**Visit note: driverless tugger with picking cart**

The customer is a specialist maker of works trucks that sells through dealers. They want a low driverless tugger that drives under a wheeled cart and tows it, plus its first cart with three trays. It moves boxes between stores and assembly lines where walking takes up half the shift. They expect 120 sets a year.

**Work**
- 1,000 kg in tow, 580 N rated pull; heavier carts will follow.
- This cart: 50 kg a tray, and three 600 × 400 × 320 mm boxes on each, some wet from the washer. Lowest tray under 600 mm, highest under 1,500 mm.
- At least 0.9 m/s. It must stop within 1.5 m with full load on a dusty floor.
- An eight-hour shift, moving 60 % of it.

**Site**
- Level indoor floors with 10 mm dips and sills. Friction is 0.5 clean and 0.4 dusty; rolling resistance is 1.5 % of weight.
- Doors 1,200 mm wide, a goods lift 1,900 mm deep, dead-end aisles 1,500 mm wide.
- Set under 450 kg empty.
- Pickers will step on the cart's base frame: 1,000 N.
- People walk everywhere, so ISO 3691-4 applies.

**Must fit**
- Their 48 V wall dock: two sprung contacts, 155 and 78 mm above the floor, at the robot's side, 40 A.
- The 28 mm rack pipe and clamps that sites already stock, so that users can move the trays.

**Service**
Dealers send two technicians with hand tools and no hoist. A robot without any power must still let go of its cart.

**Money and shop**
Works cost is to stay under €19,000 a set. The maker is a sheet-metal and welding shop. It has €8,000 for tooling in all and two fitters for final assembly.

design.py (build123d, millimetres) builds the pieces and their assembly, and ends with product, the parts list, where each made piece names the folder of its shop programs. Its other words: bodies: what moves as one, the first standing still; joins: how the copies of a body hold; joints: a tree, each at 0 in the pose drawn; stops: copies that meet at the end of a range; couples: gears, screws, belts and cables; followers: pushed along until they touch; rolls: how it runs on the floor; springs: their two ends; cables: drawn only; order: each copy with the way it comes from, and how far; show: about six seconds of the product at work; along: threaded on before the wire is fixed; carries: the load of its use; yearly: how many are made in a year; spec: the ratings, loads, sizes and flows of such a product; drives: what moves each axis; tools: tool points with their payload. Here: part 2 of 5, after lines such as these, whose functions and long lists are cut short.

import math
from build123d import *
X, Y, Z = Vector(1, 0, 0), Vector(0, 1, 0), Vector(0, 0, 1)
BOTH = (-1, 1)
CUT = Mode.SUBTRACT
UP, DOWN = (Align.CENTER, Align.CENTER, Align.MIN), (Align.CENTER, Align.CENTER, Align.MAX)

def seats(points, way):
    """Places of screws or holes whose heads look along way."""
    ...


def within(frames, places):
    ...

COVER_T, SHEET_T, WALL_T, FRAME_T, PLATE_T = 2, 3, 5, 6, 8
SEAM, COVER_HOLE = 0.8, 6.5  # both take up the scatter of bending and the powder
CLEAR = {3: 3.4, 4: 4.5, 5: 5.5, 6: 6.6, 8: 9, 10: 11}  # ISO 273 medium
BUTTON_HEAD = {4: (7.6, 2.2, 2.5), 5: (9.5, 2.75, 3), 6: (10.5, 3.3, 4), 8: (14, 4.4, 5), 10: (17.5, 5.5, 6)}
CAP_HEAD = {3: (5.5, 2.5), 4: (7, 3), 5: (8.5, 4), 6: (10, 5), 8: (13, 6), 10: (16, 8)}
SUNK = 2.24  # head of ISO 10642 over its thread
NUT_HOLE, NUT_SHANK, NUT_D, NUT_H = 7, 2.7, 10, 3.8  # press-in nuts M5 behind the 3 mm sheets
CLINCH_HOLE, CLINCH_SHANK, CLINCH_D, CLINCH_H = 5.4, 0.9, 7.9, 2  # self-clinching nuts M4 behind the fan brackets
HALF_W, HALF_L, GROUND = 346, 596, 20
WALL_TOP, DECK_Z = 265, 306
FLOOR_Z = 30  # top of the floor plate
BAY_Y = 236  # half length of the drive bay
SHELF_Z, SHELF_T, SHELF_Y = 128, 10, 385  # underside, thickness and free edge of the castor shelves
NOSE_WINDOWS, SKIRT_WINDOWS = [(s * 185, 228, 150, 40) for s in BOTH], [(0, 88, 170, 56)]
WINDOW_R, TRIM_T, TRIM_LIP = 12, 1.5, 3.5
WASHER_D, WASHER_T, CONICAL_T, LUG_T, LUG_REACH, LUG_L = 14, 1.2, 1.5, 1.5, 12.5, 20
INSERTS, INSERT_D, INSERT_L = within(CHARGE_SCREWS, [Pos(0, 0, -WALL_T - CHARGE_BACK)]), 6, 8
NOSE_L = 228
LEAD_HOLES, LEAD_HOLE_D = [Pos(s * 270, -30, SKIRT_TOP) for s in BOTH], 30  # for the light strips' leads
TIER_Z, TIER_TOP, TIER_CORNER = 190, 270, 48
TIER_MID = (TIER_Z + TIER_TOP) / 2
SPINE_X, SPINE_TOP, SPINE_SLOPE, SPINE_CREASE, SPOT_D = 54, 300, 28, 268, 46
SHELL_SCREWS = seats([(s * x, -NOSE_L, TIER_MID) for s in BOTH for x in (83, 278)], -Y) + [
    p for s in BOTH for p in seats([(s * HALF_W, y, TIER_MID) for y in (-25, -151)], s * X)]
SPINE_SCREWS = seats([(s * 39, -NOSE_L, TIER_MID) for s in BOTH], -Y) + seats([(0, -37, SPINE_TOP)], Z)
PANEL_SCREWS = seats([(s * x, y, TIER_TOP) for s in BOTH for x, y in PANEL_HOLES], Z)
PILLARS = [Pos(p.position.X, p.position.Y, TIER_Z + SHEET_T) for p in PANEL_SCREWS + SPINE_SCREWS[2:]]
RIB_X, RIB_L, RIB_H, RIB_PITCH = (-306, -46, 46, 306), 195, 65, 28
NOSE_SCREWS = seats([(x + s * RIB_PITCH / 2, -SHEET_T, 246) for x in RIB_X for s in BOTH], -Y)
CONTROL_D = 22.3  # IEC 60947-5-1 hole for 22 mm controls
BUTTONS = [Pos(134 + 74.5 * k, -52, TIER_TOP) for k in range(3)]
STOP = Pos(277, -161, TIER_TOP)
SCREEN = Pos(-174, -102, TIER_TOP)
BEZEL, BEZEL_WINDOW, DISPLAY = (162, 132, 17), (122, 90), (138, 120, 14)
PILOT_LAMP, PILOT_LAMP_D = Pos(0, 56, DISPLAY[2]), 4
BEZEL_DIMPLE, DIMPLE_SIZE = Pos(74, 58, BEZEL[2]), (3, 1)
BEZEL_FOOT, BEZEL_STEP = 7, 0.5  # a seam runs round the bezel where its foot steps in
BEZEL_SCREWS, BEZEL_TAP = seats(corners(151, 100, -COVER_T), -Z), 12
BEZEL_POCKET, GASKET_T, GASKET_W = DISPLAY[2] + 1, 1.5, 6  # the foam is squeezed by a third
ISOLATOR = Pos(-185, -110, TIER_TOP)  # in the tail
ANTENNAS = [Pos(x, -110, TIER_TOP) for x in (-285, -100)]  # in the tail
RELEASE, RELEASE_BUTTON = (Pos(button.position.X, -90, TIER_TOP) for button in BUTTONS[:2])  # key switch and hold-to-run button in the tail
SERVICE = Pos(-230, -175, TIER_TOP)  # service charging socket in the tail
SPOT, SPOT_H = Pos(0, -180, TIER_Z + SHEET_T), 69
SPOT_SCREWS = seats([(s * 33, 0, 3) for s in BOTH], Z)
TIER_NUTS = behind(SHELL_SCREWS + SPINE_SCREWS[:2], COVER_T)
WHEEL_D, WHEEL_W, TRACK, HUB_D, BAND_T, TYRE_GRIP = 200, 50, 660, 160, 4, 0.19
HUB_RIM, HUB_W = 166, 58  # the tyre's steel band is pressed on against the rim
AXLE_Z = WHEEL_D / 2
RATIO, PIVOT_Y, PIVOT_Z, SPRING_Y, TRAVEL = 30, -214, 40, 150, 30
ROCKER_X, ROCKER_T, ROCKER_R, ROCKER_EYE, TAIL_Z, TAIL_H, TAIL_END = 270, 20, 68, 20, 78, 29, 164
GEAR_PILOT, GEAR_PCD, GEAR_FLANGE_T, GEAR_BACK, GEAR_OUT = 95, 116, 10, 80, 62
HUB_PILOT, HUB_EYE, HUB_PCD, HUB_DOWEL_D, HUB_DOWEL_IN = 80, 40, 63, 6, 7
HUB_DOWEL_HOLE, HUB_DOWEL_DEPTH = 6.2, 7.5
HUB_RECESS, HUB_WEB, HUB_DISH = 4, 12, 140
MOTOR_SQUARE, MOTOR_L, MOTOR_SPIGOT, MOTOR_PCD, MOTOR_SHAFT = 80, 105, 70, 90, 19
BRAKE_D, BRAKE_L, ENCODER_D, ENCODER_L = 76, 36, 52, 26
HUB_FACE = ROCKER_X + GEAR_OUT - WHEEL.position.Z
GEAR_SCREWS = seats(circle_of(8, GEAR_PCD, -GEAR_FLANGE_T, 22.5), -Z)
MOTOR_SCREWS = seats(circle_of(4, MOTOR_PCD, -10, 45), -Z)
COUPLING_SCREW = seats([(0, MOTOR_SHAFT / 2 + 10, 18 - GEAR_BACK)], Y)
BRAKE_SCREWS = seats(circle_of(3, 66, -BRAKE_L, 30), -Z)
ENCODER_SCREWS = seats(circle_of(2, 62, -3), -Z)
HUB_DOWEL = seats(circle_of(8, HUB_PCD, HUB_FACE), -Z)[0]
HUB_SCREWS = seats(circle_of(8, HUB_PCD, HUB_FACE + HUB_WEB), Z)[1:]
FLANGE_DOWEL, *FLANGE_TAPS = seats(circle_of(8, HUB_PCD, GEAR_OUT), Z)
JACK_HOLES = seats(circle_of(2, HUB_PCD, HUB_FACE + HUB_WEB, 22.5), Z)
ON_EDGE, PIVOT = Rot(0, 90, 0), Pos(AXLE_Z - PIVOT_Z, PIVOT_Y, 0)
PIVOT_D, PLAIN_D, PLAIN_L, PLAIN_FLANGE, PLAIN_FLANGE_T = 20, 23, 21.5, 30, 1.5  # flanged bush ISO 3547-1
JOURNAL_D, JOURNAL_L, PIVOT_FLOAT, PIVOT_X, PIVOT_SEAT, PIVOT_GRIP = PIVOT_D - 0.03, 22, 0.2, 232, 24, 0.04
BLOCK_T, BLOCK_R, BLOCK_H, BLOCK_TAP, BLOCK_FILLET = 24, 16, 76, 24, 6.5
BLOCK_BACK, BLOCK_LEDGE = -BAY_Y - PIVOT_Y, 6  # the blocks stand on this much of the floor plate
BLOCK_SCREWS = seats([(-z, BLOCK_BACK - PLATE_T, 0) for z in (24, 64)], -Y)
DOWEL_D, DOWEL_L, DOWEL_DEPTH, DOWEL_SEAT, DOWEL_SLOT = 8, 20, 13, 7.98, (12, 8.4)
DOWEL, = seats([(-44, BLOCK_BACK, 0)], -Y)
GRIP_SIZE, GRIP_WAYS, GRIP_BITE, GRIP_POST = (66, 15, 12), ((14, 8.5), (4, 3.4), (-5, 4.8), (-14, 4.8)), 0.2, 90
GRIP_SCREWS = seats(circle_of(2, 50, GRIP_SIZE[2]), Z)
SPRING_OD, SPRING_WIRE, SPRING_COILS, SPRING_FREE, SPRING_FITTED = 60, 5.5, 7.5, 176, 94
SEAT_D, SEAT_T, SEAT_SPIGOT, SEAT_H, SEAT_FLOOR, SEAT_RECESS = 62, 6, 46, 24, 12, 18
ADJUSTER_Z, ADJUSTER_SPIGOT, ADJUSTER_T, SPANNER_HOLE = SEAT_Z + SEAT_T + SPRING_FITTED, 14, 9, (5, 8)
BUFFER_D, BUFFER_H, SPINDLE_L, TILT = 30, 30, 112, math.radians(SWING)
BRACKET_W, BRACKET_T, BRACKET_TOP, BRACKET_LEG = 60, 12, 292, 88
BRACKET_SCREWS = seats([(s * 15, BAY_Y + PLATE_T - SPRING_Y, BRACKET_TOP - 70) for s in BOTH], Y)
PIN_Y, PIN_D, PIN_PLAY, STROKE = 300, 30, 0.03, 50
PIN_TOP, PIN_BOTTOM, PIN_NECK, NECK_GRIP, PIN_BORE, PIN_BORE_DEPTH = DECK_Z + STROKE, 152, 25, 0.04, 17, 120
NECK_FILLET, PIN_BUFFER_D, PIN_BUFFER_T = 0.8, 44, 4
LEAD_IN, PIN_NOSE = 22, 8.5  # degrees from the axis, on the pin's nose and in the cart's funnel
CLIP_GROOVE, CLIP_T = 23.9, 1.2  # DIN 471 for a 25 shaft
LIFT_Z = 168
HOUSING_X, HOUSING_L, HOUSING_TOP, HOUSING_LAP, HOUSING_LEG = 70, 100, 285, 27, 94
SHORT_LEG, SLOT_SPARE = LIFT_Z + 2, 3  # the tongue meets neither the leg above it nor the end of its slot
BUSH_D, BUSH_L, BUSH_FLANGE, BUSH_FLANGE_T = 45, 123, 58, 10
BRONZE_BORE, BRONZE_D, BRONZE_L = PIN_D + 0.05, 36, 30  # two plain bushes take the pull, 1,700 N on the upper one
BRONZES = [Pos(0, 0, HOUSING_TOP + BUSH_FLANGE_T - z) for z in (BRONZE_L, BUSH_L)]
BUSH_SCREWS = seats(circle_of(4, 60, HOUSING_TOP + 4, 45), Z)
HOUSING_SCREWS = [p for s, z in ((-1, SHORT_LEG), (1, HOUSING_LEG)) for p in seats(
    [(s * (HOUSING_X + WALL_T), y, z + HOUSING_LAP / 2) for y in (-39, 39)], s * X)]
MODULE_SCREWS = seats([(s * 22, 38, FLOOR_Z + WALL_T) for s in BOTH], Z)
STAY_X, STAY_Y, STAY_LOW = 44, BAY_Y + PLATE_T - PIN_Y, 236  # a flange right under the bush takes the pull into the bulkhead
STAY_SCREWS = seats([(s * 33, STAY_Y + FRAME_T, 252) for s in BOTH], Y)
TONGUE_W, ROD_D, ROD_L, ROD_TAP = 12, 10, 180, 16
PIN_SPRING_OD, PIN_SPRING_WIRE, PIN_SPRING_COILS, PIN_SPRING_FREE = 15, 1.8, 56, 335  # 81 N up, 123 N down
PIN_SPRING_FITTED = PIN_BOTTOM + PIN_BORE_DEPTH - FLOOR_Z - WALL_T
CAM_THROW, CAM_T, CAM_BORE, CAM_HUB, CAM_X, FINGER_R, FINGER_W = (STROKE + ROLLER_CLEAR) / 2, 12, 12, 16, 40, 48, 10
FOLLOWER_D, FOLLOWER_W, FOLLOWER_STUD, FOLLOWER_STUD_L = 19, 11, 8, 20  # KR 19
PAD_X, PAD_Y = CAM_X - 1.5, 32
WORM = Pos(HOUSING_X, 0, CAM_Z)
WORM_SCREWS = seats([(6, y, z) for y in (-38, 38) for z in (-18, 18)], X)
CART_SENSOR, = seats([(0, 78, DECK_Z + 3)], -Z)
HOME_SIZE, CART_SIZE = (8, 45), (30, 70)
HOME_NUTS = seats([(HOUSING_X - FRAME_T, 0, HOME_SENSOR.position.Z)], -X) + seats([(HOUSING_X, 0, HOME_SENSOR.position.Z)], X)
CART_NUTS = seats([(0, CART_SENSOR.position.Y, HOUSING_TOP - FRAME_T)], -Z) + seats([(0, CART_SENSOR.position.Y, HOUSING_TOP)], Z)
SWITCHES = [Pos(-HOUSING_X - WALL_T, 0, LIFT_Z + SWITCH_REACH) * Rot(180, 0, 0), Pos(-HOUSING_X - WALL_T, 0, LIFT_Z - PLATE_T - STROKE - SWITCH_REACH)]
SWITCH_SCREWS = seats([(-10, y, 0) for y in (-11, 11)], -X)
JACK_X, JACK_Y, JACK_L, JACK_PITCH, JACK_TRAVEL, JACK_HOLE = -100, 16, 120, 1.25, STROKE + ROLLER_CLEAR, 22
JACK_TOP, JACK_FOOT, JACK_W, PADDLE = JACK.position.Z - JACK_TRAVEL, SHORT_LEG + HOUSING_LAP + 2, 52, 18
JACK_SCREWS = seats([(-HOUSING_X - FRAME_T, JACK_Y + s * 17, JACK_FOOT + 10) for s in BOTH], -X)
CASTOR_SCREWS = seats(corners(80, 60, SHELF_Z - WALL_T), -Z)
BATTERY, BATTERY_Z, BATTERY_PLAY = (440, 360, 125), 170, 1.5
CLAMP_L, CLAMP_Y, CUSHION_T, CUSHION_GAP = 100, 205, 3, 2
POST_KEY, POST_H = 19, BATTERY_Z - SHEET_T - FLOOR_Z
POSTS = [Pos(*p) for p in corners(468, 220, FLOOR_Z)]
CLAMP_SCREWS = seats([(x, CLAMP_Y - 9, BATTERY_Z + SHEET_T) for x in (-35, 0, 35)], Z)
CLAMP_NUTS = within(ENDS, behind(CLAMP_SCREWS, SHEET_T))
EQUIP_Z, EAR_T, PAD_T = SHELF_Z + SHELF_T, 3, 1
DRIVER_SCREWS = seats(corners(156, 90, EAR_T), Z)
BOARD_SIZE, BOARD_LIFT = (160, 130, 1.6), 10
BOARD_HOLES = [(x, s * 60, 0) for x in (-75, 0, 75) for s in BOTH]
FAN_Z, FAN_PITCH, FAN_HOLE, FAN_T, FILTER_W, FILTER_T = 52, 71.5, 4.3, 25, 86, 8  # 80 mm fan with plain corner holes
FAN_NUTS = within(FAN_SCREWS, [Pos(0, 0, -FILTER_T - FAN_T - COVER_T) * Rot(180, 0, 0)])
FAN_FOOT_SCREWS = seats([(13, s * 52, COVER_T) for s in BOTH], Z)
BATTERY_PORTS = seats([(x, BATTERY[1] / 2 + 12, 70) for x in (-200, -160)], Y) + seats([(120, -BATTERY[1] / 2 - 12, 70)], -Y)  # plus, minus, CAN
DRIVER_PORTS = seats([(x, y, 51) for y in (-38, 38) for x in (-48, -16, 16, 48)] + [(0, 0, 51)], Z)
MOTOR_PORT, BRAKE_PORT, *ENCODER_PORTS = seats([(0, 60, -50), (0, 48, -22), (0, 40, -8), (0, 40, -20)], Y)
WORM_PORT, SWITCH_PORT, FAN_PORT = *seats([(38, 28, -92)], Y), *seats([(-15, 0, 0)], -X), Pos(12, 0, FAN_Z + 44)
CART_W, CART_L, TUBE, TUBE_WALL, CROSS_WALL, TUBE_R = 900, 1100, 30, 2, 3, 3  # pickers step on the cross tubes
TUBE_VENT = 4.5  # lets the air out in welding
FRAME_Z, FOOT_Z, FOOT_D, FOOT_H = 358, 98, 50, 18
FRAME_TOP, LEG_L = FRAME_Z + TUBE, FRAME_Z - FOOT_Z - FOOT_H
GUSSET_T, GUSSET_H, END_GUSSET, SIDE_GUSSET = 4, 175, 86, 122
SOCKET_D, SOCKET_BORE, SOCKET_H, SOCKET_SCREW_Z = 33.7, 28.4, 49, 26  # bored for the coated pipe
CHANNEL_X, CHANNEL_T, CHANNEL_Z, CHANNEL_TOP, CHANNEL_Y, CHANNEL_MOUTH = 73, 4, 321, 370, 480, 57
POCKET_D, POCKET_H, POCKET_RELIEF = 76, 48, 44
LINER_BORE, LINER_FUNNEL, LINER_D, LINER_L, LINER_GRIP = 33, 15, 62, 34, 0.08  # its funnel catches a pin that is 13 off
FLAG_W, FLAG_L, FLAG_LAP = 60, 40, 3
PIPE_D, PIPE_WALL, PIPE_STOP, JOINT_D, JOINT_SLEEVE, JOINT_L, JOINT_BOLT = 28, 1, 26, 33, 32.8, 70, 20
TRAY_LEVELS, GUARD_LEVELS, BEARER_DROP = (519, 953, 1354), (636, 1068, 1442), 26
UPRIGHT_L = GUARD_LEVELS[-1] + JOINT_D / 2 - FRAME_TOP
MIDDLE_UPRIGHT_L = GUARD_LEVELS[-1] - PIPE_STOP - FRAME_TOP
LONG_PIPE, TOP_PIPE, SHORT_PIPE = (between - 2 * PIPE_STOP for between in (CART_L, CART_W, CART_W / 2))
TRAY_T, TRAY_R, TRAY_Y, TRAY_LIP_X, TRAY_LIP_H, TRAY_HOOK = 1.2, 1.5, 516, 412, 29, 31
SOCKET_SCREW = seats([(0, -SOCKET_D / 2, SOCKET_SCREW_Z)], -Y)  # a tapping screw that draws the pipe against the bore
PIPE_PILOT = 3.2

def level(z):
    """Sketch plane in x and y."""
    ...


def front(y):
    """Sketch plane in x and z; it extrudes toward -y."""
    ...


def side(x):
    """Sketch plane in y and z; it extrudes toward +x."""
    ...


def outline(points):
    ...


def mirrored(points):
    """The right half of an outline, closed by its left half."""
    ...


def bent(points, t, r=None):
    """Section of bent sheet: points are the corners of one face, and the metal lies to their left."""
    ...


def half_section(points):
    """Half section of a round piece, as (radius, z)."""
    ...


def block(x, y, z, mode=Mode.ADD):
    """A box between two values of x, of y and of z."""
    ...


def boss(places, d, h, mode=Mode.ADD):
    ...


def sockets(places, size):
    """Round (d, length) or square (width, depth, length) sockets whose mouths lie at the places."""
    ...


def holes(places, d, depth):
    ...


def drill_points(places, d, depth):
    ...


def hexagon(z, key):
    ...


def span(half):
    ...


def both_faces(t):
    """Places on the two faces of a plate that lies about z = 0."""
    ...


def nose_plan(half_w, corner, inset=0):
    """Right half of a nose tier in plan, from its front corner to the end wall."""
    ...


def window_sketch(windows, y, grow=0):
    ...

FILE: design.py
def make_nose_tray():
    x, y, fold, rim = HALF_W - COVER_T, COVER_T - NOSE_L, 2 * SHEET_T, TIER_MID + 16
    front_end, side_end = HALF_W - TIER_CORNER - 6, TIER_CORNER + 6 - NOSE_L
    with BuildPart() as tray:
        extrude(level(TIER_Z) * outline(mirrored([(front_end, y + fold), (x - fold, side_end), (x - fold, -fold)])), amount=SHEET_T)
        extrude(side(-front_end) * bent([(y, rim - 6), (y, TIER_Z), (y + 20, TIER_Z)], SHEET_T), amount=2 * front_end)
        extrude(side(fold + 8 - x) * bent([(-20, TIER_Z), (0, TIER_Z), (0, TIER_TOP - 8)], SHEET_T), amount=2 * (x - fold - 8))
        extrude(front(-fold - 2) * bent([(-x, rim), (-x, TIER_Z), (x, TIER_Z), (x, rim)], SHEET_T), amount=-fold - 2 - side_end)
        extrude(window_sketch(NOSE_WINDOWS, 0), amount=SHEET_T, mode=CUT)
        holes(NOSE_SCREWS, CLEAR[6], 5)
        holes(TIER_NUTS, NUT_HOLE, 4)
        holes(PILLARS, 5, 4)
        holes(within([SPOT], SPOT_SCREWS), 3, 8)
    return tray.part


def make_nose_rib():
    """It stands in the corner between the tray and its back flange."""
    with BuildPart() as rib:
        extrude(side(0) * outline([(-5, 0), (0, 5), (0, RIB_H), (-12, RIB_H), (-RIB_L, 8), (-RIB_L, 0)]), amount=SHEET_T / 2, both=True)
    return rib.part


def make_nose_shell():
    with BuildPart() as shell:
        extrude(bent([(SPINE_X + SEAM, -NOSE_L), *nose_plan(HALF_W, TIER_CORNER)], COVER_T), amount=(TIER_TOP - TIER_Z) / 2, both=True)
        holes(within([Pos(0, 0, -TIER_MID)], SHELL_SCREWS), COVER_HOLE, 4)
    return shell.part


def make_spine():
    fold, brow, rear = 2 * COVER_T, SPINE_SLOPE - NOSE_L, -17
    ridge = [(rear, SPINE_TOP), (brow, SPINE_TOP), (-NOSE_L, SPINE_CREASE), (-NOSE_L, TIER_Z)]
    cheek = [(-4, 262), (-4, 293), (rear, 293), (brow + 2, 293), (brow - 3, 293), (2.5 - NOSE_L, 267), (2.5 - NOSE_L, 262)]
    slope = Vector(0, SPINE_SLOPE, SPINE_TOP - SPINE_CREASE).normalized()
    crease, set_back = Vector(0, -NOSE_L, SPINE_CREASE), fold * math.tan(math.radians(slope.get_angle(Z) / 2))
    with BuildPart() as spine:
        extrude(side(0) * bent(ridge, COVER_T), amount=SPINE_X - fold, both=True)
        extrude(side(0) * bent([(brow - 5 * slope.Y, SPINE_TOP - 5 * slope.Z), *ridge[2:]], COVER_T), amount=SPINE_X, both=True)
        extrude(front(rear) * bent([(SPINE_X, 290), (SPINE_X, SPINE_TOP), (-SPINE_X, SPINE_TOP), (-SPINE_X, 290)], COVER_T), amount=rear - brow - 2)
        for x in (-SPINE_X, SPINE_X - COVER_T):
            extrude(side(x) * outline(cheek), amount=COVER_T)
        with BuildSketch(side(0)):
            with Locations((-101, 282)), GridLocations(12.5, 1, 13, 1):
                SlotOverall(17, 5, rotation=90)
        extrude(amount=SPINE_X, both=True, mode=CUT)
        for way in (slope, -Z):  # the lamp's window runs through the crease
            with BuildSketch(Plane(origin=crease + way * set_back, x_dir=X, z_dir=X.cross(way))):
                Circle(SPOT_D / 2)
                Rectangle(SPOT_D, SPOT_D, align=(Align.CENTER, Align.MAX), mode=CUT)
                Rectangle(SPOT_D, set_back, align=(Align.CENTER, Align.MAX))
            extrude(amount=3, both=True, mode=CUT)
        holes(SPINE_SCREWS, COVER_HOLE, 4)
    return spine.part


def make_panel(hand, cut_outs):
    """A black control panel; cut_outs are (places, diameter)."""
    fold, low, inner = 2 * COVER_T, TIER_TOP - COVER_T, SPINE_X + SEAM
    edge = nose_plan(HALF_W, TIER_CORNER, COVER_T + SEAM)
    with BuildPart() as panel:
        extrude(level(low) * outline([(inner, -fold), (inner, edge[0][1]), *edge[:2], (edge[2][0], -fold)]), amount=COVER_T)
        extrude(side(inner) * bent([(-20, low), (0, low), (0, SPINE_TOP - 2)], COVER_T), amount=edge[2][0] - inner)
        if hand < 0:
            mirror(about=Plane.YZ, mode=Mode.REPLACE)
        holes(PANEL_SCREWS, COVER_HOLE, 4)
        for places, d in cut_outs:
            holes(places, d, 4)
    return panel.part


def make_screen_panel():
    return make_panel(-1, [([SCREEN], 60), (within([SCREEN], BEZEL_SCREWS), CLEAR[4])])


def make_button_panel():
    return make_panel(1, [(BUTTONS + [STOP], CONTROL_D)])


def make_isolator_panel():
    return make_panel(-1, [([ISOLATOR], 52.5), (ANTENNAS, 12.5), ([SERVICE], CONTROL_D)])


def make_stop_panel():
    return make_panel(1, [([STOP, RELEASE, RELEASE_BUTTON], CONTROL_D)])


def make_bezel():
    with BuildPart() as bezel:
        with BuildSketch():
            RectangleRounded(*(size - 2 * BEZEL_STEP for size in BEZEL[:2]), 6 - BEZEL_STEP)
        extrude(amount=BEZEL_FOOT)
        with BuildSketch(level(BEZEL_FOOT)):
            RectangleRounded(*BEZEL[:2], 6)
        extrude(amount=BEZEL[2] - BEZEL_FOOT)
        chamfer(bezel.edges().group_by(Axis.Z)[-1], 1)
        with BuildSketch():
            RectangleRounded(DISPLAY[0] + 0.6, DISPLAY[1] + 0.6, 6)
        extrude(amount=BEZEL_POCKET, mode=CUT)
        with BuildSketch():
            RectangleRounded(*BEZEL_WINDOW, 3.5)
        extrude(amount=BEZEL[2], mode=CUT)
        holes(BEZEL_SCREWS, 4, COVER_T + BEZEL_TAP)
        holes([PILOT_LAMP], PILOT_LAMP_D + 1, BEZEL[2])
        holes([BEZEL_DIMPLE], *DIMPLE_SIZE)
    return bezel.part


# ================================================================ Drive and suspension

def make_rocker():
    eye, tail = PIVOT.position, AXLE_Z - TAIL_Z - TAIL_H / 2
    lean = math.degrees(math.acos((ROCKER_R - ROCKER_EYE) / eye.length))
    upper, lower = (eye.normalized().rotate(Axis.Z, s * lean) for s in BOTH)  # square to the two flanks
    root = (X * ROCKER_R).rotate(Axis.Z, 30)
    with BuildPart() as rocker:
        with BuildSketch():
            Circle(ROCKER_R)
            with Locations(eye):
                Circle(ROCKER_EYE)
            add(outline([upper * ROCKER_R, eye + upper * ROCKER_EYE, eye + lower * ROCKER_EYE, lower * ROCKER_R]))
            add(outline([root, *((tail + x, y) for x, y in mirrored([(TAIL_H / 2, SPRING_Y - 36), (TAIL_H / 2, TAIL_END)])), (-root.X, root.Y)]))
        extrude(amount=ROCKER_T / 2, both=True)
        for centre, d in ((Location(), GEAR_PILOT), (PIVOT, PIVOT_SEAT)):
            with Locations(*within([centre], both_faces(ROCKER_T))):
                CounterSinkHole(d / 2, d / 2 + 0.5, counter_sink_angle=90)
        holes(GEAR_SCREWS, 8, 40)
        holes(seats([(tail, SPRING_Y, 0)], -X), 10, TAIL_H)
    return rocker.part


def pivot_steps():
    """Diameter and length of the pivot shaft's steps, from its inner end."""
    return [(JOURNAL_D, JOURNAL_L), (PLAIN_FLANGE, ROCKER_X - PIVOT_X), (PIVOT_SEAT + PIVOT_GRIP, ROCKER_T), (JOURNAL_D, JOURNAL_L)]


def stepped(steps, lead=0.5):
    """Half section of a stepped shaft that stands on z = 0, each outer corner chamfered."""
    points, z, radii = [(0, 0)], 0, [0, *(d / 2 for d, _ in steps), 0]
    for before, r, after, (_, length) in zip(radii, radii[1:], radii[2:], steps):
        points += [(r - lead, z), (r, z + lead)] if r > before else [(r, z)]
        z += length
        points += [(r, z - lead), (r - lead, z)] if r > after else [(r, z)]
    return points + [(0, z)]


def make_pivot_shaft():
    with BuildPart() as shaft:
        revolve(half_section(stepped(pivot_steps())), Axis.Z)
    return shaft.part


def make_pivot_block():
    sole = PIVOT_Z - FLOOR_Z
    with BuildPart() as part:
        with BuildSketch() as plan:
            Circle(BLOCK_R)
            Polygon((0, BLOCK_R), (-BLOCK_H, BLOCK_R), (-BLOCK_H, BLOCK_BACK), (sole, BLOCK_BACK), (sole, 0), (0, 0), align=None)
            fillet(plan.vertices().group_by(Axis.X)[0].sort_by(Axis.Y)[-1], 10)
            fillet(plan.vertices().filter_by_position(Axis.X, sole - 0.1, sole + 0.1).sort_by(Axis.Y)[1], BLOCK_FILLET)
        extrude(amount=BLOCK_T / 2, both=True)
        with Locations(*both_faces(BLOCK_T)):
            CounterSinkHole(PLAIN_D / 2, PLAIN_D / 2 + 1, counter_sink_angle=90)
        holes(BLOCK_SCREWS, 10, PLATE_T + BLOCK_TAP)
        with Locations(DOWEL):
            CounterSinkHole(DOWEL_SEAT / 2, DOWEL_SEAT / 2 + 0.5, DOWEL_DEPTH, 90)
        drill_points([DOWEL], DOWEL_SEAT - 0.2, DOWEL_DEPTH)
    return part.part


def make_wheel_hub():
    r, rim, dish, pilot, eye = (HUB_D + TYRE_GRIP) / 2, HUB_RIM / 2, HUB_DISH / 2, HUB_PILOT / 2, HUB_EYE / 2
    web, back = HUB_FACE + HUB_WEB, HUB_FACE - HUB_RECESS
    with BuildPart() as hub:
        revolve(half_section([(dish + 1, 0), (r - 1, 0), (r, 3), (r, WHEEL_W), (rim, WHEEL_W), (rim, HUB_W - 1), (rim - 1, HUB_W), (dish + 1, HUB_W),
                              (dish, HUB_W - 1), (dish, web), (eye, web), (eye, HUB_FACE + 1), (eye + 1, HUB_FACE), (pilot, HUB_FACE),
                              (pilot, back + 0.5), (pilot + 0.5, back), (dish, back), (dish, 1)]), Axis.Z)
        holes(HUB_SCREWS, CLEAR[6], HUB_WEB)
        holes([HUB_DOWEL], HUB_DOWEL_HOLE, HUB_DOWEL_DEPTH)
        drill_points([HUB_DOWEL], HUB_DOWEL_HOLE, HUB_DOWEL_DEPTH)
        holes(JACK_HOLES, 6, HUB_WEB)
    return hub.part


def make_spring_seat():
    with BuildPart() as seat:
        revolve(half_section(stepped([(SEAT_D, SEAT_T), (SEAT_SPIGOT, SEAT_H - SEAT_T)], 1)), Axis.Z)
        with Locations((0, 0, SEAT_H)):
            CounterBoreHole(CLEAR[10] / 2, SEAT_RECESS / 2, SEAT_H - SEAT_FLOOR)
    return seat.part


def make_spring_adjuster():
    with BuildPart() as adjuster:
        revolve(half_section(stepped([(SEAT_SPIGOT, ADJUSTER_SPIGOT), (SEAT_D, ADJUSTER_T)], 1)), Axis.Z)
        Hole(6)
        rim = [place for way in (X, Y, -X, -Y) for place in seats([way * SEAT_D / 2 + Z * (ADJUSTER_SPIGOT + ADJUSTER_T / 2)], way)]
        holes(rim, *SPANNER_HOLE)  # for a hook spanner
        drill_points(rim, *SPANNER_HOLE)
    return adjuster.part


def make_spring_bracket():
    back = BAY_Y - SPRING_Y
    with BuildPart() as bracket:
        extrude(side(-BRACKET_W / 2) * bent([(back, BRACKET_TOP - BRACKET_LEG), (back, BRACKET_TOP), (-26, BRACKET_TOP)], BRACKET_T, 21), amount=BRACKET_W)
        holes([Pos(0, 0, BRACKET_TOP)], 12, BRACKET_T + 2)
        holes(BRACKET_SCREWS, 10, PLATE_T + BRACKET_T + 2)
    return bracket.part


def make_cable_clamp():
    """One half; it stands on its split face."""
    length, width, high = GRIP_SIZE
    with BuildPart() as clamp:
        with BuildSketch(front(0)):
            Rectangle(length, high, align=(Align.CENTER, Align.MIN))
            for x, d in GRIP_WAYS:
                with Locations((x, -GRIP_BITE)):
                    Circle(d / 2, mode=CUT)
        extrude(amount=width / 2, both=True)
        holes(GRIP_SCREWS, CLEAR[6], high)
    return clamp.part


def make_tube(d, wall, length):
    with BuildPart() as tube:
        with BuildSketch():
            Circle(d / 2)
            Circle(d / 2 - wall, mode=CUT)
        extrude(amount=length)
    return tube.part


def make_wheel_spring():
    return make_tube(SPRING_OD, SPRING_WIRE, SPRING_FITTED)


# ================================================================ Tow pins

def make_upper_housing():
    u = [(HOUSING_X, HOUSING_LEG), (HOUSING_X, HOUSING_TOP), (-HOUSING_X, HOUSING_TOP), (-HOUSING_X, SHORT_LEG)]
    root = STAY_Y + 2 * FRAME_T + 2
    with BuildPart() as housing:
        extrude(front(0) * bent(u, FRAME_T), amount=HOUSING_L / 2, both=True)
        with BuildSketch(level(HOUSING_TOP) * Pos(0, CART_SENSOR.position.Y)):  # tongue for the cart sensor
            Circle(26)
            Rectangle(52, 40, align=(Align.CENTER, Align.MAX))
        extrude(amount=-FRAME_T)
        block(span(STAY_X + FRAME_T), (root, STAY_Y), (STAY_LOW, HOUSING_TOP), CUT)  # relief for the flange's bend
        extrude(side(0) * bent([(root + 2, HOUSING_TOP), (STAY_Y, HOUSING_TOP), (STAY_Y, STAY_LOW)], FRAME_T), amount=STAY_X, both=True)
        with BuildSketch(front(STAY_Y)):
            with Locations(*[(screw.position.X, screw.position.Z) for screw in STAY_SCREWS]):
                SlotOverall(12, CLEAR[8], rotation=90)
        extrude(amount=-FRAME_T, mode=CUT)
        holes([Pos(0, 0, HOUSING_TOP)], BUSH_D + 0.4, 8)
        holes(within([Pos(0, 0, HOUSING_TOP - FLOOR_Z - WALL_T)], MODULE_SCREWS), 12, 8)  # ways for the key
        holes(BUSH_SCREWS + HOUSING_SCREWS + JACK_SCREWS, 6, 12)
        holes([WORM * Rot(0, 90, 0)], 24.3, 8)
        holes(within([WORM], WORM_SCREWS), 5, 13)
        holes(HOME_NUTS[:1], HOME_SIZE[0] + 0.5, 8)
        holes(CART_NUTS[:1], CART_SIZE[0] + 0.5, 8)
    return housing.part


def make_lower_housing():
    x = HOUSING_X + WALL_T
    u = [(-x, SHORT_LEG + HOUSING_LAP), (-x, FLOOR_Z), (x, FLOOR_Z), (x, HOUSING_LEG + HOUSING_LAP)]
    with BuildPart() as housing:
        extrude(front(0) * bent(u, WALL_T), amount=HOUSING_L / 2, both=True)
        block((-x, -HOUSING_X), span(TONGUE_W / 2 + 0.3), (LIFT_Z - PLATE_T - STROKE - SLOT_SPARE, HOUSING_TOP), CUT)
        holes(HOUSING_SCREWS, CLEAR[6], 6)
        with BuildSketch(level(FLOOR_Z)):
            with Locations(*[(screw.position.X, screw.position.Y) for screw in MODULE_SCREWS]):
                SlotOverall(10, CLEAR[6], rotation=90)
        extrude(amount=WALL_T, mode=CUT)
        holes(within(SWITCHES, SWITCH_SCREWS), 3, 16)
        with Locations(*seats([(0, 0, FLOOR_Z)], -Z)):
            CounterSinkHole(CLEAR[5] / 2, SUNK * 5 / 2, WALL_T, 90)
    return housing.part


def pin_profile():
    r, neck, groove = (PIN_D - PIN_PLAY) / 2, (PIN_NECK + NECK_GRIP) / 2, CLIP_GROOVE / 2
    shoulder, length = LIFT_Z - PIN_BOTTOM, PIN_TOP - PIN_BOTTOM
    clip, tip = shoulder - PLATE_T, r - PIN_NOSE * math.tan(math.radians(LEAD_IN))
    return [(0, 0), (neck - 0.5, 0), (neck, 0.5), (neck, clip - CLIP_T - 0.1), (groove, clip - CLIP_T - 0.1), (groove, clip), (neck, clip),
            (neck, shoulder - NECK_FILLET), (neck + NECK_FILLET, shoulder), (r - 0.5, shoulder), (r, shoulder + 0.5),
            (r, length - 1 - PIN_NOSE), (tip, length - 1), (tip - 1, length), (0, length)]


def make_tow_pin():
    with BuildPart() as pin:
        revolve(half_section(pin_profile()), Axis.Z)
        Hole(PIN_BORE / 2, PIN_BORE_DEPTH)
    return pin.part


def make_lift_plate():
    half = [(-56, TONGUE_W / 2), (-18, 23), (18, 23), (26, PAD_Y), (PAD_X, PAD_Y)]
    near, far, tip = JACK_X + PADDLE / 2, JACK_X - PADDLE / 2, JACK_Y + PADDLE / 2
    with BuildPart() as plate:
        with BuildSketch() as plan:
            Polygon(*[(x, -y) for x, y in half], *reversed(half), (near, TONGUE_W / 2), (near, tip), (far, tip), (far, -TONGUE_W / 2), align=None)
            fillet(plan.vertices(), 3)
        extrude(amount=PLATE_T)
        with Locations((0, 0, PLATE_T)):
            CounterSinkHole(PIN_NECK / 2, PIN_NECK / 2 + 1, counter_sink_angle=90)
    return plate.part


def make_jack_bracket():
    angle = [(-HOUSING_X, JACK_FOOT), (-HOUSING_X, JACK_TOP), (JACK_X - 12, JACK_TOP)]
    with BuildPart() as bracket:
        extrude(front(JACK_Y) * bent(angle, FRAME_T), amount=JACK_W / 2, both=True)
        holes(JACK_SCREWS, CLEAR[6], FRAME_T)
        holes([Pos(JACK_X, JACK_Y, JACK_TOP)], 8, FRAME_T)
    return bracket.part


def make_guide_rod():
    with BuildPart() as rod:
        revolve(half_section(stepped([(ROD_D, ROD_L)])), Axis.Z)
        Hole(2.5, ROD_TAP)
    return rod.part


def make_pin_spring():
    return make_tube(PIN_SPRING_OD, PIN_SPRING_WIRE, PIN_SPRING_FITTED)


def make_cam():
    with BuildPart() as cam:
        with BuildSketch() as plan:
            Polygon(*mirrored([(CAM_HUB, -12), (CAM_HUB, 8), (10, CAM_THROW + 4), (FINGER_W / 2, CAM_THROW + 10), (FINGER_W / 2, FINGER_R)]), align=None)
            fillet(plan.vertices(), 3)
        extrude(amount=CAM_T)
        with Locations((0, 0, CAM_T)):
            CounterSinkHole(CAM_BORE / 2, CAM_BORE / 2 + 0.5, counter_sink_angle=90)
        holes([Pos(0, CAM_THROW, 0)], FOLLOWER_STUD, CAM_T)
        holes(seats([(CAM_HUB, 0, CAM_T / 2)], X), 6, CAM_HUB)
    return cam.part


# ================================================================ Battery bay and electrics

def make_battery_post():
    with BuildPart() as post:
        extrude(hexagon(0, POST_KEY), amount=POST_H)
        holes(seats([(0, 0, 0)], -Z) + seats([(0, 0, POST_H)], Z), 8, 20)
    return post.part

def make_battery_tray():
    """Rims and tabs locate the battery; the clamps stand on the tongues between the rims."""
    x, y = (size / 2 + SHEET_T + BATTERY_PLAY for size in BATTERY[:2])
    fold, low, high, ear = 2 * SHEET_T, BATTERY_Z - SHEET_T, BATTERY_Z + 25, BATTERY[0] / 2 + 28
    with BuildPart() as tray:
        block(span(x + 5), span(y - fold), (low, BATTERY_Z))
        block(span(ear), span(POSTS[-1].position.Y + 20), (low, BATTERY_Z))  # the ears stop short of the wheel springs
        block(span(CLAMP_L / 2), span(CLAMP_Y), (low, BATTERY_Z))
        for s in BOTH:
            block((s * (x - fold), s * ear), span(66), (low, BATTERY_Z), CUT)
            extrude(side(s * 136) * bent([(-y, high), (-y, low), (y, low), (y, high)], SHEET_T), amount=80, both=True)
        extrude(front(0) * bent([(-x, high), (-x, low), (x, low), (x, high)], SHEET_T), amount=60, both=True)
        with BuildSketch(level(low)):
            with GridLocations(200, 170, 2, 2):
                RectangleRounded(130, 100, 15)
        extrude(amount=SHEET_T, mode=CUT)
        holes(within(POSTS, [Pos(0, 0, POST_H)]), CLEAR[8], 5)
        holes(CLAMP_NUTS, NUT_HOLE, 4)
    return tray.part


def make_battery_clamp():
    y, top = BATTERY[1] / 2 + BATTERY_PLAY, BATTERY_Z + BATTERY[2] + CUSHION_GAP
    with BuildPart() as clamp:
        extrude(side(0) * bent([(y - 26, top), (y, top), (y, BATTERY_Z), (CLAMP_Y, BATTERY_Z)], SHEET_T), amount=CLAMP_L / 2, both=True)
        holes(CLAMP_SCREWS, CLEAR[5], 5)
    return clamp.part


def make_fan_bracket():
    with BuildPart() as bracket:
        extrude(front(0) * bent([(-COVER_T, FAN_Z + 44), (-COVER_T, 0), (22, 0)], COVER_T), amount=60, both=True)
        holes(seats([(0, 0, FAN_Z)], X), 76, 4)
        holes(FAN_NUTS, CLINCH_HOLE, 3)
        holes(FAN_FOOT_SCREWS, CLEAR[4], 3)
    return bracket.part


def make_board():
    with BuildPart() as board:
        Box(*BOARD_SIZE, align=UP)
        holes(seats(BOARD_HOLES, Z), 3.2, 2)
    return board.part


# ================================================================ Cart

def tube_section(wall=TUBE_WALL):
    with BuildSketch() as section:
        RectangleRounded(TUBE, TUBE, TUBE_R)
        RectangleRounded(TUBE - 2 * wall, TUBE - 2 * wall, TUBE_R - TUBE_WALL, mode=CUT)
    return section.sketch


def make_frame_tube(length, wall=TUBE_WALL):
    """Mitred at both ends, its long side to -y; length is between the corners' centres."""
    with BuildPart() as tube:
        extrude(Plane.YZ * tube_section(wall), amount=length / 2 + TUBE, both=True)
        extrude(outline(mirrored([(length / 2 + TUBE, -TUBE), (length / 2 - TUBE, TUBE)])), amount=TUBE, both=True, mode=Mode.INTERSECT)
        holes([Pos(length / 4, 0, -TUBE / 2)], TUBE_VENT, 4)
    return tube.part


def make_cross_tube():
    return make_frame_tube(CART_W, CROSS_WALL)


def make_side_tube():
    return make_frame_tube(CART_L)


def make_leg():
    with BuildPart() as leg:
        extrude(tube_section(), amount=LEG_L)
    return leg.part


def make_foot():
    with BuildPart() as foot:
        revolve(half_section(stepped([(FOOT_D, FOOT_H)], 1)), Axis.Z)
        Hole(6)
    return foot.part


def make_gusset(reach):
    with BuildPart() as gusset:
        extrude(outline([(5, 0), (reach, 0), (reach, -3), (3, -GUSSET_H), (0, -GUSSET_H), (0, -5)]), amount=GUSSET_T / 2, both=True)
    return gusset.part


def make_end_gusset():
    return make_gusset(END_GUSSET)


def make_side_gusset():
    return make_gusset(SIDE_GUSSET)


def make_socket():
    r, bore = SOCKET_D / 2, SOCKET_BORE / 2
    with BuildPart() as socket:
        revolve(half_section([(bore, 0), (r, 0), (r, SOCKET_H), (bore + 0.8, SOCKET_H), (bore, SOCKET_H - 0.8)]), Axis.Z)
        holes(SOCKET_SCREW, CLEAR[4], 6)
    return socket.part


def make_channel():
    reach, knee = (CART_L + TUBE) / 2, CHANNEL_Y + 18
    flank = [(CHANNEL_MOUTH, -reach), (CHANNEL_X, -knee), (CHANNEL_X, knee), (CHANNEL_MOUTH, reach)]
    u = [(CHANNEL_X, CHANNEL_Z), (CHANNEL_X, CHANNEL_TOP), (-CHANNEL_X, CHANNEL_TOP), (-CHANNEL_X, CHANNEL_Z)]
    with BuildPart() as channel:
        extrude(front(0) * bent(u, CHANNEL_T), amount=CHANNEL_Y, both=True)
        block(span(CHANNEL_X - 2 * CHANNEL_T), span(reach - TUBE), (CHANNEL_TOP - CHANNEL_T, CHANNEL_TOP))
        for s in BOTH:  # the flanks run on under the cross tubes and lead in between the rollers
            extrude(level(CHANNEL_Z) * bent([(s * x, s * y) for x, y in flank], CHANNEL_T), amount=FRAME_Z - CHANNEL_Z)
    return channel.part


def make_flag():
    w, high = FLAG_W / 2, CHANNEL_TOP - CHANNEL_T - CHANNEL_Z
    with BuildPart() as flag:
        extrude(front(0) * bent([(-w, high), (-w, 0), (w, 0), (w, high)], CHANNEL_T), amount=FLAG_L / 2, both=True)
    return flag.part


def make_pin_pocket():
    r, seat, relief = POCKET_D / 2, (LINER_D - LINER_GRIP) / 2, POCKET_RELIEF / 2
    with BuildPart() as pocket:
        revolve(half_section([(seat + 1, 0), (r - 3, 0), (r, 3), (r, POCKET_H), (relief, POCKET_H), (relief, LINER_L), (seat, LINER_L), (seat, 1)]), Axis.Z)
    return pocket.part


def make_liner():
    r, bore = LINER_D / 2, LINER_BORE / 2
    mouth = bore + LINER_FUNNEL * math.tan(math.radians(LEAD_IN))
    with BuildPart() as liner:
        revolve(half_section([(mouth + 1, 0), (r - 0.5, 0), (r, 0.5), (r, LINER_L - 1), (r - 1, LINER_L), (bore, LINER_L),
                              (bore, LINER_FUNNEL + 1), (mouth, 1)]), Axis.Z)
    return liner.part


def make_upright(length=UPRIGHT_L):
    with BuildPart() as pipe:
        add(make_tube(PIPE_D, PIPE_WALL, length))
        holes(SOCKET_SCREW, PIPE_PILOT, 8)
    return pipe.part


def make_middle_upright():
    return make_upright(MIDDLE_UPRIGHT_L)


def make_long_pipe():
    return make_tube(PIPE_D, PIPE_WALL, LONG_PIPE)


def make_top_pipe():
    return make_tube(PIPE_D, PIPE_WALL, TOP_PIPE)


def make_short_pipe():
    return make_tube(PIPE_D, PIPE_WALL, SHORT_PIPE)


def make_tray():
    """Its origin lies between the two side pipes, over whose joints it hooks."""
    top, floor = JOINT_SLEEVE / 2, JOINT_SLEEVE / 2 - BEARER_DROP
    inner, outer = CART_W / 2 - top - 0.5, CART_W / 2 + top + 0.5
    hook = [(inner, floor), (inner, top), (outer, top), (outer, top - TRAY_HOOK + TRAY_T)]
    lip_y, lip_top = TRAY_Y + TRAY_T + TRAY_R, floor + TRAY_LIP_H
    with BuildPart() as tray:
        extrude(front(0) * bent([(-x, z) for x, z in reversed(hook)] + hook, TRAY_T, TRAY_R), amount=TRAY_Y, both=True)
        extrude(side(0) * bent([(-lip_y, lip_top), (-lip_y, floor), (lip_y, floor), (lip_y, lip_top)], TRAY_T, TRAY_R), amount=TRAY_LIP_X, both=True)
        fillet(tray.edges().filter_by(Axis.Y).group_by(Axis.Z)[-1], 10)
    return tray.part


# ================================================================ Bought fasteners

def make_button_screw(d, length):
    head, high, key = BUTTON_HEAD[d]
    with BuildPart() as screw:
        with BuildSketch(Plane.XZ):
            with BuildLine():
                Polyline((0.22 * head + 0.1, high), (0, high), (0, -length), (d / 2, -length), (d / 2, 0), (head / 2, 0), (head / 2, 0.15 * high))
                RadiusArc((head / 2, 0.15 * high), (0.22 * head + 0.1, high), -0.62 * head)
            make_face()
        revolve(axis=Axis.Z)
        extrude(hexagon(0.45 * high, key), amount=high, mode=CUT)
    return screw.part


def make_cap_screw(d, length):
    head, key = CAP_HEAD[d]
    with BuildPart() as screw:
        revolve(half_section([(0, -length), (d / 2, -length), (d / 2, 0), (head / 2, 0), (head / 2, d), (0, d)]), Axis.Z)
        extrude(hexagon(0.45 * d, key), amount=d, mode=CUT)
    return screw.part


def make_sunk_screw(d, length):
    head = SUNK * d / 2
    with BuildPart() as screw:
        revolve(half_section([(0, -length), (d / 2, -length), (d / 2, d / 2 - head), (head, 0), (0, 0)]), Axis.Z)
        extrude(hexagon(-0.4 * d, BUTTON_HEAD[d][2]), amount=d, mode=CUT)
    return screw.part


def make_set_screw(d, length):
    with BuildPart() as screw:
        boss([Pos(0, 0, -length)], d, length)
        extrude(hexagon(-d / 2, d / 2), amount=d, mode=CUT)
    return screw.part


def make_tapping_screw():
    """Pan head, 4.2 x 9.5."""
    with BuildPart() as screw:
        revolve(half_section([(0, -9.5), (0.4, -9.5), (2.1, -6.1), (2.1, 0), (4, 0), (4, 2), (2.6, 3.4), (0, 3.4)]), Axis.Z)
        for arm in ((4, 0.9), (0.9, 4)):
            block(span(arm[0] / 2), span(arm[1] / 2), (1.6, 4), CUT)
    return screw.part


def make_hex_bolt(d, length, key, high):
    with BuildPart() as bolt:
        extrude(hexagon(0, key), amount=high)
        boss([Pos(0, 0, -length)], d, length)
    return bolt.part


def make_nut(d, key, high):
    with BuildPart() as nut:
        extrude(hexagon(0, key), amount=high)
        Hole(d / 2)
    return nut.part


def make_spacer(d, key, high, stud=0):
    """Tapped on top; below it has a stud, or is tapped too."""
    with BuildPart() as spacer:
        extrude(hexagon(0, key), amount=high)
        holes([Pos(0, 0, high)], d, min(high - 3, 12))
        if stud:
            boss([Pos(0, 0, -stud)], d, stud)
        else:
            holes([Location()], d, 12)
    return spacer.part


def make_press_nut():
    """Its knurled shank is 0.1 over the hole."""
    with BuildPart() as nut:
        boss([Location()], NUT_D, NUT_H)
        boss([Pos(0, 0, -NUT_SHANK)], NUT_HOLE + 0.1, NUT_SHANK)
        Hole(2.5)
    return nut.part


def make_clinch_nut():
    with BuildPart() as nut:
        boss([Location()], CLINCH_D, CLINCH_H)
        boss([Pos(0, 0, -CLINCH_SHANK)], CLINCH_HOLE, CLINCH_SHANK)
        Hole(2)
    return nut.part


def make_stud(d, length):
    """Self-clinching: its ribbed head is pressed flush into the sheet's far face, and is drawn as part of the sheet."""
    with BuildPart() as stud:
        Cylinder(d / 2, length, align=UP)
    return stud.part


def make_insert():
    with BuildPart() as insert:
        Cylinder(INSERT_D / 2, INSERT_L, align=DOWN)
        Hole(2.5)
    return insert.part


def make_lock_nut(d, key, high, overall):
    with BuildPart() as nut:
        extrude(hexagon(0, key), amount=high)
        Cylinder(0.45 * key, overall, align=UP)
        Hole(d / 2)
    return nut.part


def make_dowel(d, length):
    with BuildPart() as dowel:
        revolve(half_section(stepped([(d, length)], d / 10)), Axis.Z)
    return dowel.part


def make_circlip():
    with BuildPart() as clip:
        with BuildSketch():
            with Locations((-0.6, 0)):
                Circle(15)
            with Locations((14, 0)):
                RectangleRounded(6, 11, 2)
            Circle(CLIP_GROOVE / 2, mode=CUT)
            Rectangle(20, 2, align=(Align.MIN, Align.CENTER), mode=CUT)
        extrude(amount=CLIP_T)
    return clip.part


# ================================================================ Bought drive parts

def make_gearbox_case():
    with BuildPart() as case:
        with BuildSketch(level(-GEAR_BACK)):
            RectangleRounded(MOTOR_SQUARE, MOTOR_SQUARE, 7)
        extrude(amount=25)
        revolve(half_section([(0, 25 - GEAR_BACK), (46, 25 - GEAR_BACK), (46, -GEAR_FLANGE_T), (67, -GEAR_FLANGE_T), (67, 0), (GEAR_PILOT / 2 - 0.02, 0),
                              (GEAR_PILOT / 2 - 0.02, ROCKER_T), (46, ROCKER_T + 2), (46, GEAR_OUT - 6), (0, GEAR_OUT - 6)]), Axis.Z)
        revolve(half_section([(0, -GEAR_BACK), (MOTOR_SPIGOT / 2, -GEAR_BACK), (MOTOR_SPIGOT / 2, 4 - GEAR_BACK), (20.05, 4 - GEAR_BACK), (20.05, -38),
                              (40.05, -38), (40.05, GEAR_OUT), (0, GEAR_OUT)]), Axis.Z, mode=CUT)
        holes(GEAR_SCREWS, CLEAR[8], GEAR_FLANGE_T + 0.5)
        boss(COUPLING_SCREW, 8, 25, CUT)  # way for the key
        holes(within([Pos(0, 0, -GEAR_BACK)], MOTOR_SCREWS), 6, 26)
    return case.part


def make_gearbox_input():
    with BuildPart() as part:
        revolve(half_section([(0, 5 - GEAR_BACK), (20, 5 - GEAR_BACK), (20, -38), (7, -38), (7, -10), (0, -10)]), Axis.Z)
        boss([Pos(0, 0, -GEAR_BACK)], MOTOR_SHAFT, 36, CUT)
        block((0, 12.3), span(3), (-GEAR_BACK, 36 - GEAR_BACK), CUT)
        holes(COUPLING_SCREW, 6, 12)
    return part.part


def make_gearbox_output():
    with BuildPart() as part:
        r, eye = HUB_PILOT / 2 - 0.02, HUB_EYE / 2
        revolve(half_section([(7.5, -37.5), (r, -37.5), (r, GEAR_OUT - 0.8), (r - 0.8, GEAR_OUT), (eye, GEAR_OUT), (eye, GEAR_OUT - 6),
                              (0, GEAR_OUT - 6), (0, -9), (7.5, -9)]), Axis.Z)
        holes(FLANGE_TAPS, 6, 16)
        holes([FLANGE_DOWEL], HUB_DOWEL_D, HUB_DOWEL_IN)
    return part.part


def make_motor_stator():
    with BuildPart() as motor:
        with BuildSketch():
            RectangleRounded(MOTOR_SQUARE, MOTOR_SQUARE, 7)
        extrude(amount=-10)
        with BuildSketch(level(-10)):
            Rectangle(MOTOR_SQUARE, MOTOR_SQUARE)
            Rectangle(MOTOR_SQUARE - 2, MOTOR_SQUARE - 2, rotation=45, mode=Mode.INTERSECT)
        extrude(amount=10 - MOTOR_L)
        boss([Location()], MOTOR_SPIGOT - 0.04, 3)
        sockets([MOTOR_PORT], (22, 22))
        revolve(half_section([(0, 3), (9.55, 3), (9.55, -16), (23.5, -16), (23.5, -90), (6.05, -90), (6.05, -MOTOR_L), (0, -MOTOR_L)]), Axis.Z, mode=CUT)
        holes(MOTOR_SCREWS, CLEAR[6], 10)
        holes(within([Pos(0, 0, -MOTOR_L)], BRAKE_SCREWS), 4, BRAKE_L + 12)
    return motor.part


def make_motor_rotor():
    end = -MOTOR_L - BRAKE_L - ENCODER_L + 6
    with BuildPart() as rotor:
        revolve(half_section([(0, 35), (MOTOR_SHAFT / 2, 35), (MOTOR_SHAFT / 2, -16.1), (23, -16.1), (23, -89.9), (6, -89.9), (6, end), (0, end)]), Axis.Z)
        block((0, 12), span(3), (8, 33))  # key 6 x 6
        block((5, 7), span(6), (end, -MOTOR_L - 1), CUT)  # flat for brake and encoder
    return rotor.part


def make_brake_body():
    with BuildPart() as brake:
        revolve(half_section([(7, 0), (BRAKE_D / 2, 0), (BRAKE_D / 2, -BRAKE_L), (7, -BRAKE_L), (7, -13.1), (27.1, -13.1), (27.1, -4.9), (7, -4.9)]), Axis.Z)
        sockets([BRAKE_PORT], (12, 12))
        holes(BRAKE_SCREWS, CLEAR[4], BRAKE_L)
        holes(within([Pos(0, 0, -BRAKE_L)], ENCODER_SCREWS), 3, 12)
    return brake.part


def make_shaft_disc(d, t):
    with BuildPart() as disc:
        with BuildSketch():
            Circle(d / 2)
            Circle(6, mode=CUT)
            with Locations((6, 0)):
                Rectangle(2, 8)
        extrude(amount=t)
    return disc.part


def make_encoder_body():
    with BuildPart() as encoder:
        with BuildSketch():
            SlotOverall(72, 12)
        extrude(amount=-3)
        boss([Pos(0, 0, -ENCODER_L)], ENCODER_D, ENCODER_L)
        sockets(ENCODER_PORTS, (9, 16))
        revolve(half_section([(0, 0), (7, 0), (7, -7.9), (18.1, -7.9), (18.1, -14.1), (7, -14.1), (7, -22), (0, -22)]), Axis.Z, mode=CUT)
        holes(ENCODER_SCREWS, CLEAR[3], 3)
    return encoder.part


def make_tyre(d, width, bore, edge):
    with BuildPart() as tyre:
        add(make_tube(d, (d - bore) / 2, width))
        fillet(tyre.edges().filter_by(GeomType.CIRCLE).group_by(SortBy.RADIUS)[-1], edge)
    return tyre.part


def make_buffer():
    """It stands on its rubber's face; the spindle has a hexagon socket."""
    r, top = BUFFER_D / 2, BUFFER_H + SPINDLE_L
    with BuildPart() as buffer:
        revolve(half_section([(0, 0), (r - 1, 0), (r, 1), (r, BUFFER_H), (6, BUFFER_H), (6, top), (0, top)]), Axis.Z)
        extrude(hexagon(top, 6), amount=-6, mode=CUT)
    return buffer.part


def make_pivot_bush():
    """Its flange's face lies on z = 0."""
    bore, r, flange = PIVOT_D / 2 + 0.01, PLAIN_D / 2 + 0.02, PLAIN_FLANGE / 2
    with BuildPart() as bush:
        revolve(half_section([(bore + 0.5, 0), (flange, 0), (flange, -PLAIN_FLANGE_T), (r, -PLAIN_FLANGE_T), (r, 0.6 - PLAIN_L), (r - 0.3, -PLAIN_L),
                              (bore, -PLAIN_L), (bore, -0.5)]), Axis.Z)
    return bush.part


def make_pin_guide():
    with BuildPart() as bush:
        with BuildSketch(level(HOUSING_TOP)):
            RectangleRounded(BUSH_FLANGE, BUSH_FLANGE, 5)
        extrude(amount=BUSH_FLANGE_T)
        boss([Pos(0, 0, HOUSING_TOP + BUSH_FLANGE_T - BUSH_L)], BUSH_D, BUSH_L)
        holes([Pos(0, 0, HOUSING_TOP)], PIN_D + 2, BUSH_L)
        boss(BRONZES, BRONZE_D, BRONZE_L, CUT)
        holes(BUSH_SCREWS, CLEAR[6], 6)
        boss(BUSH_SCREWS, 11, 7, CUT)
    return bush.part


def make_wiper():
    """Drawn unsqueezed: the deck presses it by 1, and its lip stays on the lowered pin's shank."""
    step, lip = DECK_Z - SHEET_T - HOUSING_TOP - BUSH_FLANGE_T + 1, PIN_D / 2 - 0.3
    with BuildPart() as wiper:
        revolve(half_section([(17, 0), (23, 0), (23, step), (19.5, step), (19.5, step + 1), (17, step + 1), (17, 4), (lip, 1.5), (lip, 0.5)]), Axis.Z)
    return wiper.part


def make_worm_gearmotor():
    with BuildPart() as motor:
        with BuildSketch(side(0)):
            RectangleRounded(92, 54, 6)
        extrude(amount=6)
        with BuildSketch(side(6)):
            RectangleRounded(58, 54, 14)
        extrude(amount=54)
        boss(seats([(0, 0, 0)], -X), 24, 4)
        boss(seats([(38, -8, -24)], -Z), 50, 90)
        sockets([WORM_PORT], (16, 16, 22))
        holes(seats([(0, 0, 0)], X), 12.06, 30)
        holes(WORM_SCREWS, CLEAR[5], 6)
    return motor.part


def make_worm_shaft():
    reach = HOUSING_X - CAM_X
    with BuildPart() as shaft:
        boss(seats([(-reach, 0, 0)], X), CAM_BORE - 0.02, reach + 29.9)
        block((-reach, CAM_T - reach), (5, 7), span(6), CUT)
    return shaft.part


def make_track_stud():
    """The roller's stud; its shoulder lies on z = 0."""
    with BuildPart() as stud:
        revolve(half_section([(0, -FOLLOWER_W - 1.2), (6.5, -FOLLOWER_W - 1.2), (6.5, -FOLLOWER_W - 0.65), (5, -FOLLOWER_W - 0.65), (5, -0.55), (7.5, -0.55), (7.5, 0),
                              (FOLLOWER_STUD / 2, 0), (FOLLOWER_STUD / 2, FOLLOWER_STUD_L), (0, FOLLOWER_STUD_L)]), Axis.Z)
    return stud.part


def make_sensor(d, length):
    """A threaded barrel with its socket; its face lies on z = 0."""
    with BuildPart() as sensor:
        revolve(half_section(stepped([(d, length - 10), (min(d - 1, 12), 10)])), Axis.Z)
    return sensor.part


def make_limit_switch():
    with BuildPart() as switch:
        block((-10, 0), span(15), span(8))
        sockets([SWITCH_PORT], (6, 5))
        holes([Pos(-5, 0, 8)], 4.06, 11.5)
        holes(SWITCH_SCREWS, CLEAR[3], 10)
    return switch.part


def make_plunger():
    with BuildPart() as plunger:
        Cylinder(2, 12, align=DOWN)
        fillet(plunger.edges().group_by(Axis.Z)[-1], 1)
    return plunger.part


def make_castor_plate():
    with BuildPart() as plate:
        with BuildSketch(level(SHELF_Z)):
            RectangleRounded(104, 84, 10)
        extrude(amount=-WALL_T)
        revolve(half_section([(0, SHELF_Z), (30, SHELF_Z), (34, 118), (34, 114), (8, 114), (8, 105), (0, 105)]), Axis.Z)
        holes(CASTOR_SCREWS, CLEAR[8], WALL_T)
    return plate.part


def make_castor_fork(wheel_d, trail, top, head_t):
    """The swivelling fork with its axle; the wheel trails to +y."""
    axle_z, low = wheel_d / 2, top - head_t
    with BuildPart() as fork:
        revolve(half_section([(8.05, top), (32, top), (36, top - 4), (36, low), (8.05, low)]), Axis.Z)
        for x in (-21, 17.5):
            with BuildSketch(side(x)):
                Polygon((-29, low), (-22, low - 16), (trail - 9, axle_z - 7), (trail + 11, axle_z), (29, low), align=None)
                with Locations((trail, axle_z)):
                    Circle(12)
            extrude(amount=3.5)
        boss(seats([(-21, trail, axle_z)], X), 10, 42)
        for x in (-26, 21):
            extrude(side(x) * Pos(trail, axle_z) * hexagon(0, 13), amount=5)
    return fork.part


def make_castor_core(d, web):
    """web is half the width between hub and rim; the cart's wheels are closed there by flat thread guards."""
    with BuildPart() as core:
        half = [(5.03, 17.4), (11, 17.4), (12, web), (d / 2 - 4, web), (d / 2 - 3, 16), (d / 2, 16), (d / 2, 5), (d / 2 + 2, 5)]
        revolve(half_section(half + [(r, -z) for r, z in reversed(half)]), Axis.Z)
    return core.part


def make_castor_tread(d, core):
    with BuildPart() as tread:
        with Locations((0, 0, -16)):
            add(make_tyre(d, 32, core, 4))
        Cylinder(core / 2 + 2, 10, mode=CUT)
    return tread.part


def make_castor_stem():
    with BuildPart() as stem:
        revolve(half_section([(0, FOOT_Z + 15), (6, FOOT_Z + 15), (6, FOOT_Z), (27, FOOT_Z), (32, FOOT_Z - 4), (32, 89), (8, 89), (8, 78), (0, 78)]), Axis.Z)
    return stem.part


# ================================================================ Bought electrics

def ears(length, width):
    with BuildSketch() as base:
        RectangleRounded(length, width, 4)
    return base.sketch


def make_edge_trim(windows, wall):
    """A rubber U-strip round one of these windows, in a wall that runs from y = 0 toward -y."""
    window = [(0, 0, *windows[0][2:])]
    with BuildPart() as trim:
        for y in (TRIM_T, -wall):
            extrude(window_sketch(window, y, TRIM_LIP), amount=TRIM_T)
        extrude(window_sketch(window, 0), amount=wall)
        extrude(window_sketch(window, TRIM_T, -TRIM_T), amount=wall + 2 * TRIM_T, mode=CUT)
    return trim.part


def make_grommet():
    r, low = LEAD_HOLE_D / 2, -SHEET_T - 2
    with BuildPart() as grommet:
        revolve(half_section([(r - 3, low), (r + 2, low), (r + 2, -SHEET_T), (r, -SHEET_T), (r, 0), (r + 2, 0), (r + 2, 2), (r - 3, 2)]), Axis.Z)
    return grommet.part


def make_jack_plug():
    r, low = JACK_HOLE / 2, -SHEET_T - 2
    with BuildPart() as plug:
        revolve(half_section([(r - 2, low), (r, low), (r + 1, -SHEET_T), (r, -SHEET_T), (r, 0), (r + 2.5, 0), (r + 1.5, 1.5), (0, 1.5), (0, 0), (r - 2, 0)]), Axis.Z)
    return plug.part


def make_lug():
    with BuildPart() as lug:
        with BuildSketch():
            Circle(7)
            with Locations((LUG_REACH / 2, 0)):
                SlotCenterToCenter(LUG_REACH, 9)
            Circle(3.2, mode=CUT)
        extrude(amount=LUG_T)
        boss([Pos(LUG_REACH, 0, 0)], 9, LUG_L)
    return lug.part


def make_cushion():
    top = BATTERY_Z + BATTERY[2] + CUSHION_GAP
    with BuildPart() as cushion:
        block(span(CLAMP_L / 2), (BATTERY[1] / 2 - 24, BATTERY[1] / 2 - 4), (top - CUSHION_T, top))
    return cushion.part


def make_gasket():
    with BuildPart() as gasket:
        with BuildSketch(level(BEZEL_POCKET)):
            RectangleRounded(*(size + 2 + 2 * GASKET_W for size in BEZEL_WINDOW), 6)
            RectangleRounded(*(size + 2 for size in BEZEL_WINDOW), 4, mode=CUT)
        extrude(amount=-GASKET_T)
    return gasket.part


def make_battery():
    with BuildPart() as battery:
        Box(*BATTERY, align=UP)
        fillet(battery.edges(), 4)
        sockets(BATTERY_PORTS[:2], (24, 12))
        sockets(BATTERY_PORTS[2:], (16, 12))
        with BuildSketch(level(BATTERY[2])):
            with GridLocations(280, 1, 2, 1):
                SlotOverall(130, 60, rotation=90)
        extrude(amount=-34, mode=CUT)
        boss(seats([(s * 140, -66, BATTERY[2] - 6) for s in BOTH], Y), 10, 132)  # handles, for two hands or a hoist's hooks
    return battery.part


def make_driver():
    with BuildPart() as driver:
        extrude(ears(170, 106), amount=EAR_T)
        block(span(70), span(53), (0, 42))
        with Locations((0, 0, 42)), GridLocations(1, 8, 1, 6):
            Box(130, 3, 8, mode=CUT)
        sockets(DRIVER_PORTS, (22, 16, 9))
        holes(DRIVER_SCREWS, CLEAR[4], EAR_T)
    return driver.part


def make_thermal_pad():
    with BuildPart() as pad:
        extrude(ears(170, 106), amount=-PAD_T)
        holes(DRIVER_SCREWS, CLEAR[4], 5)
    return pad.part
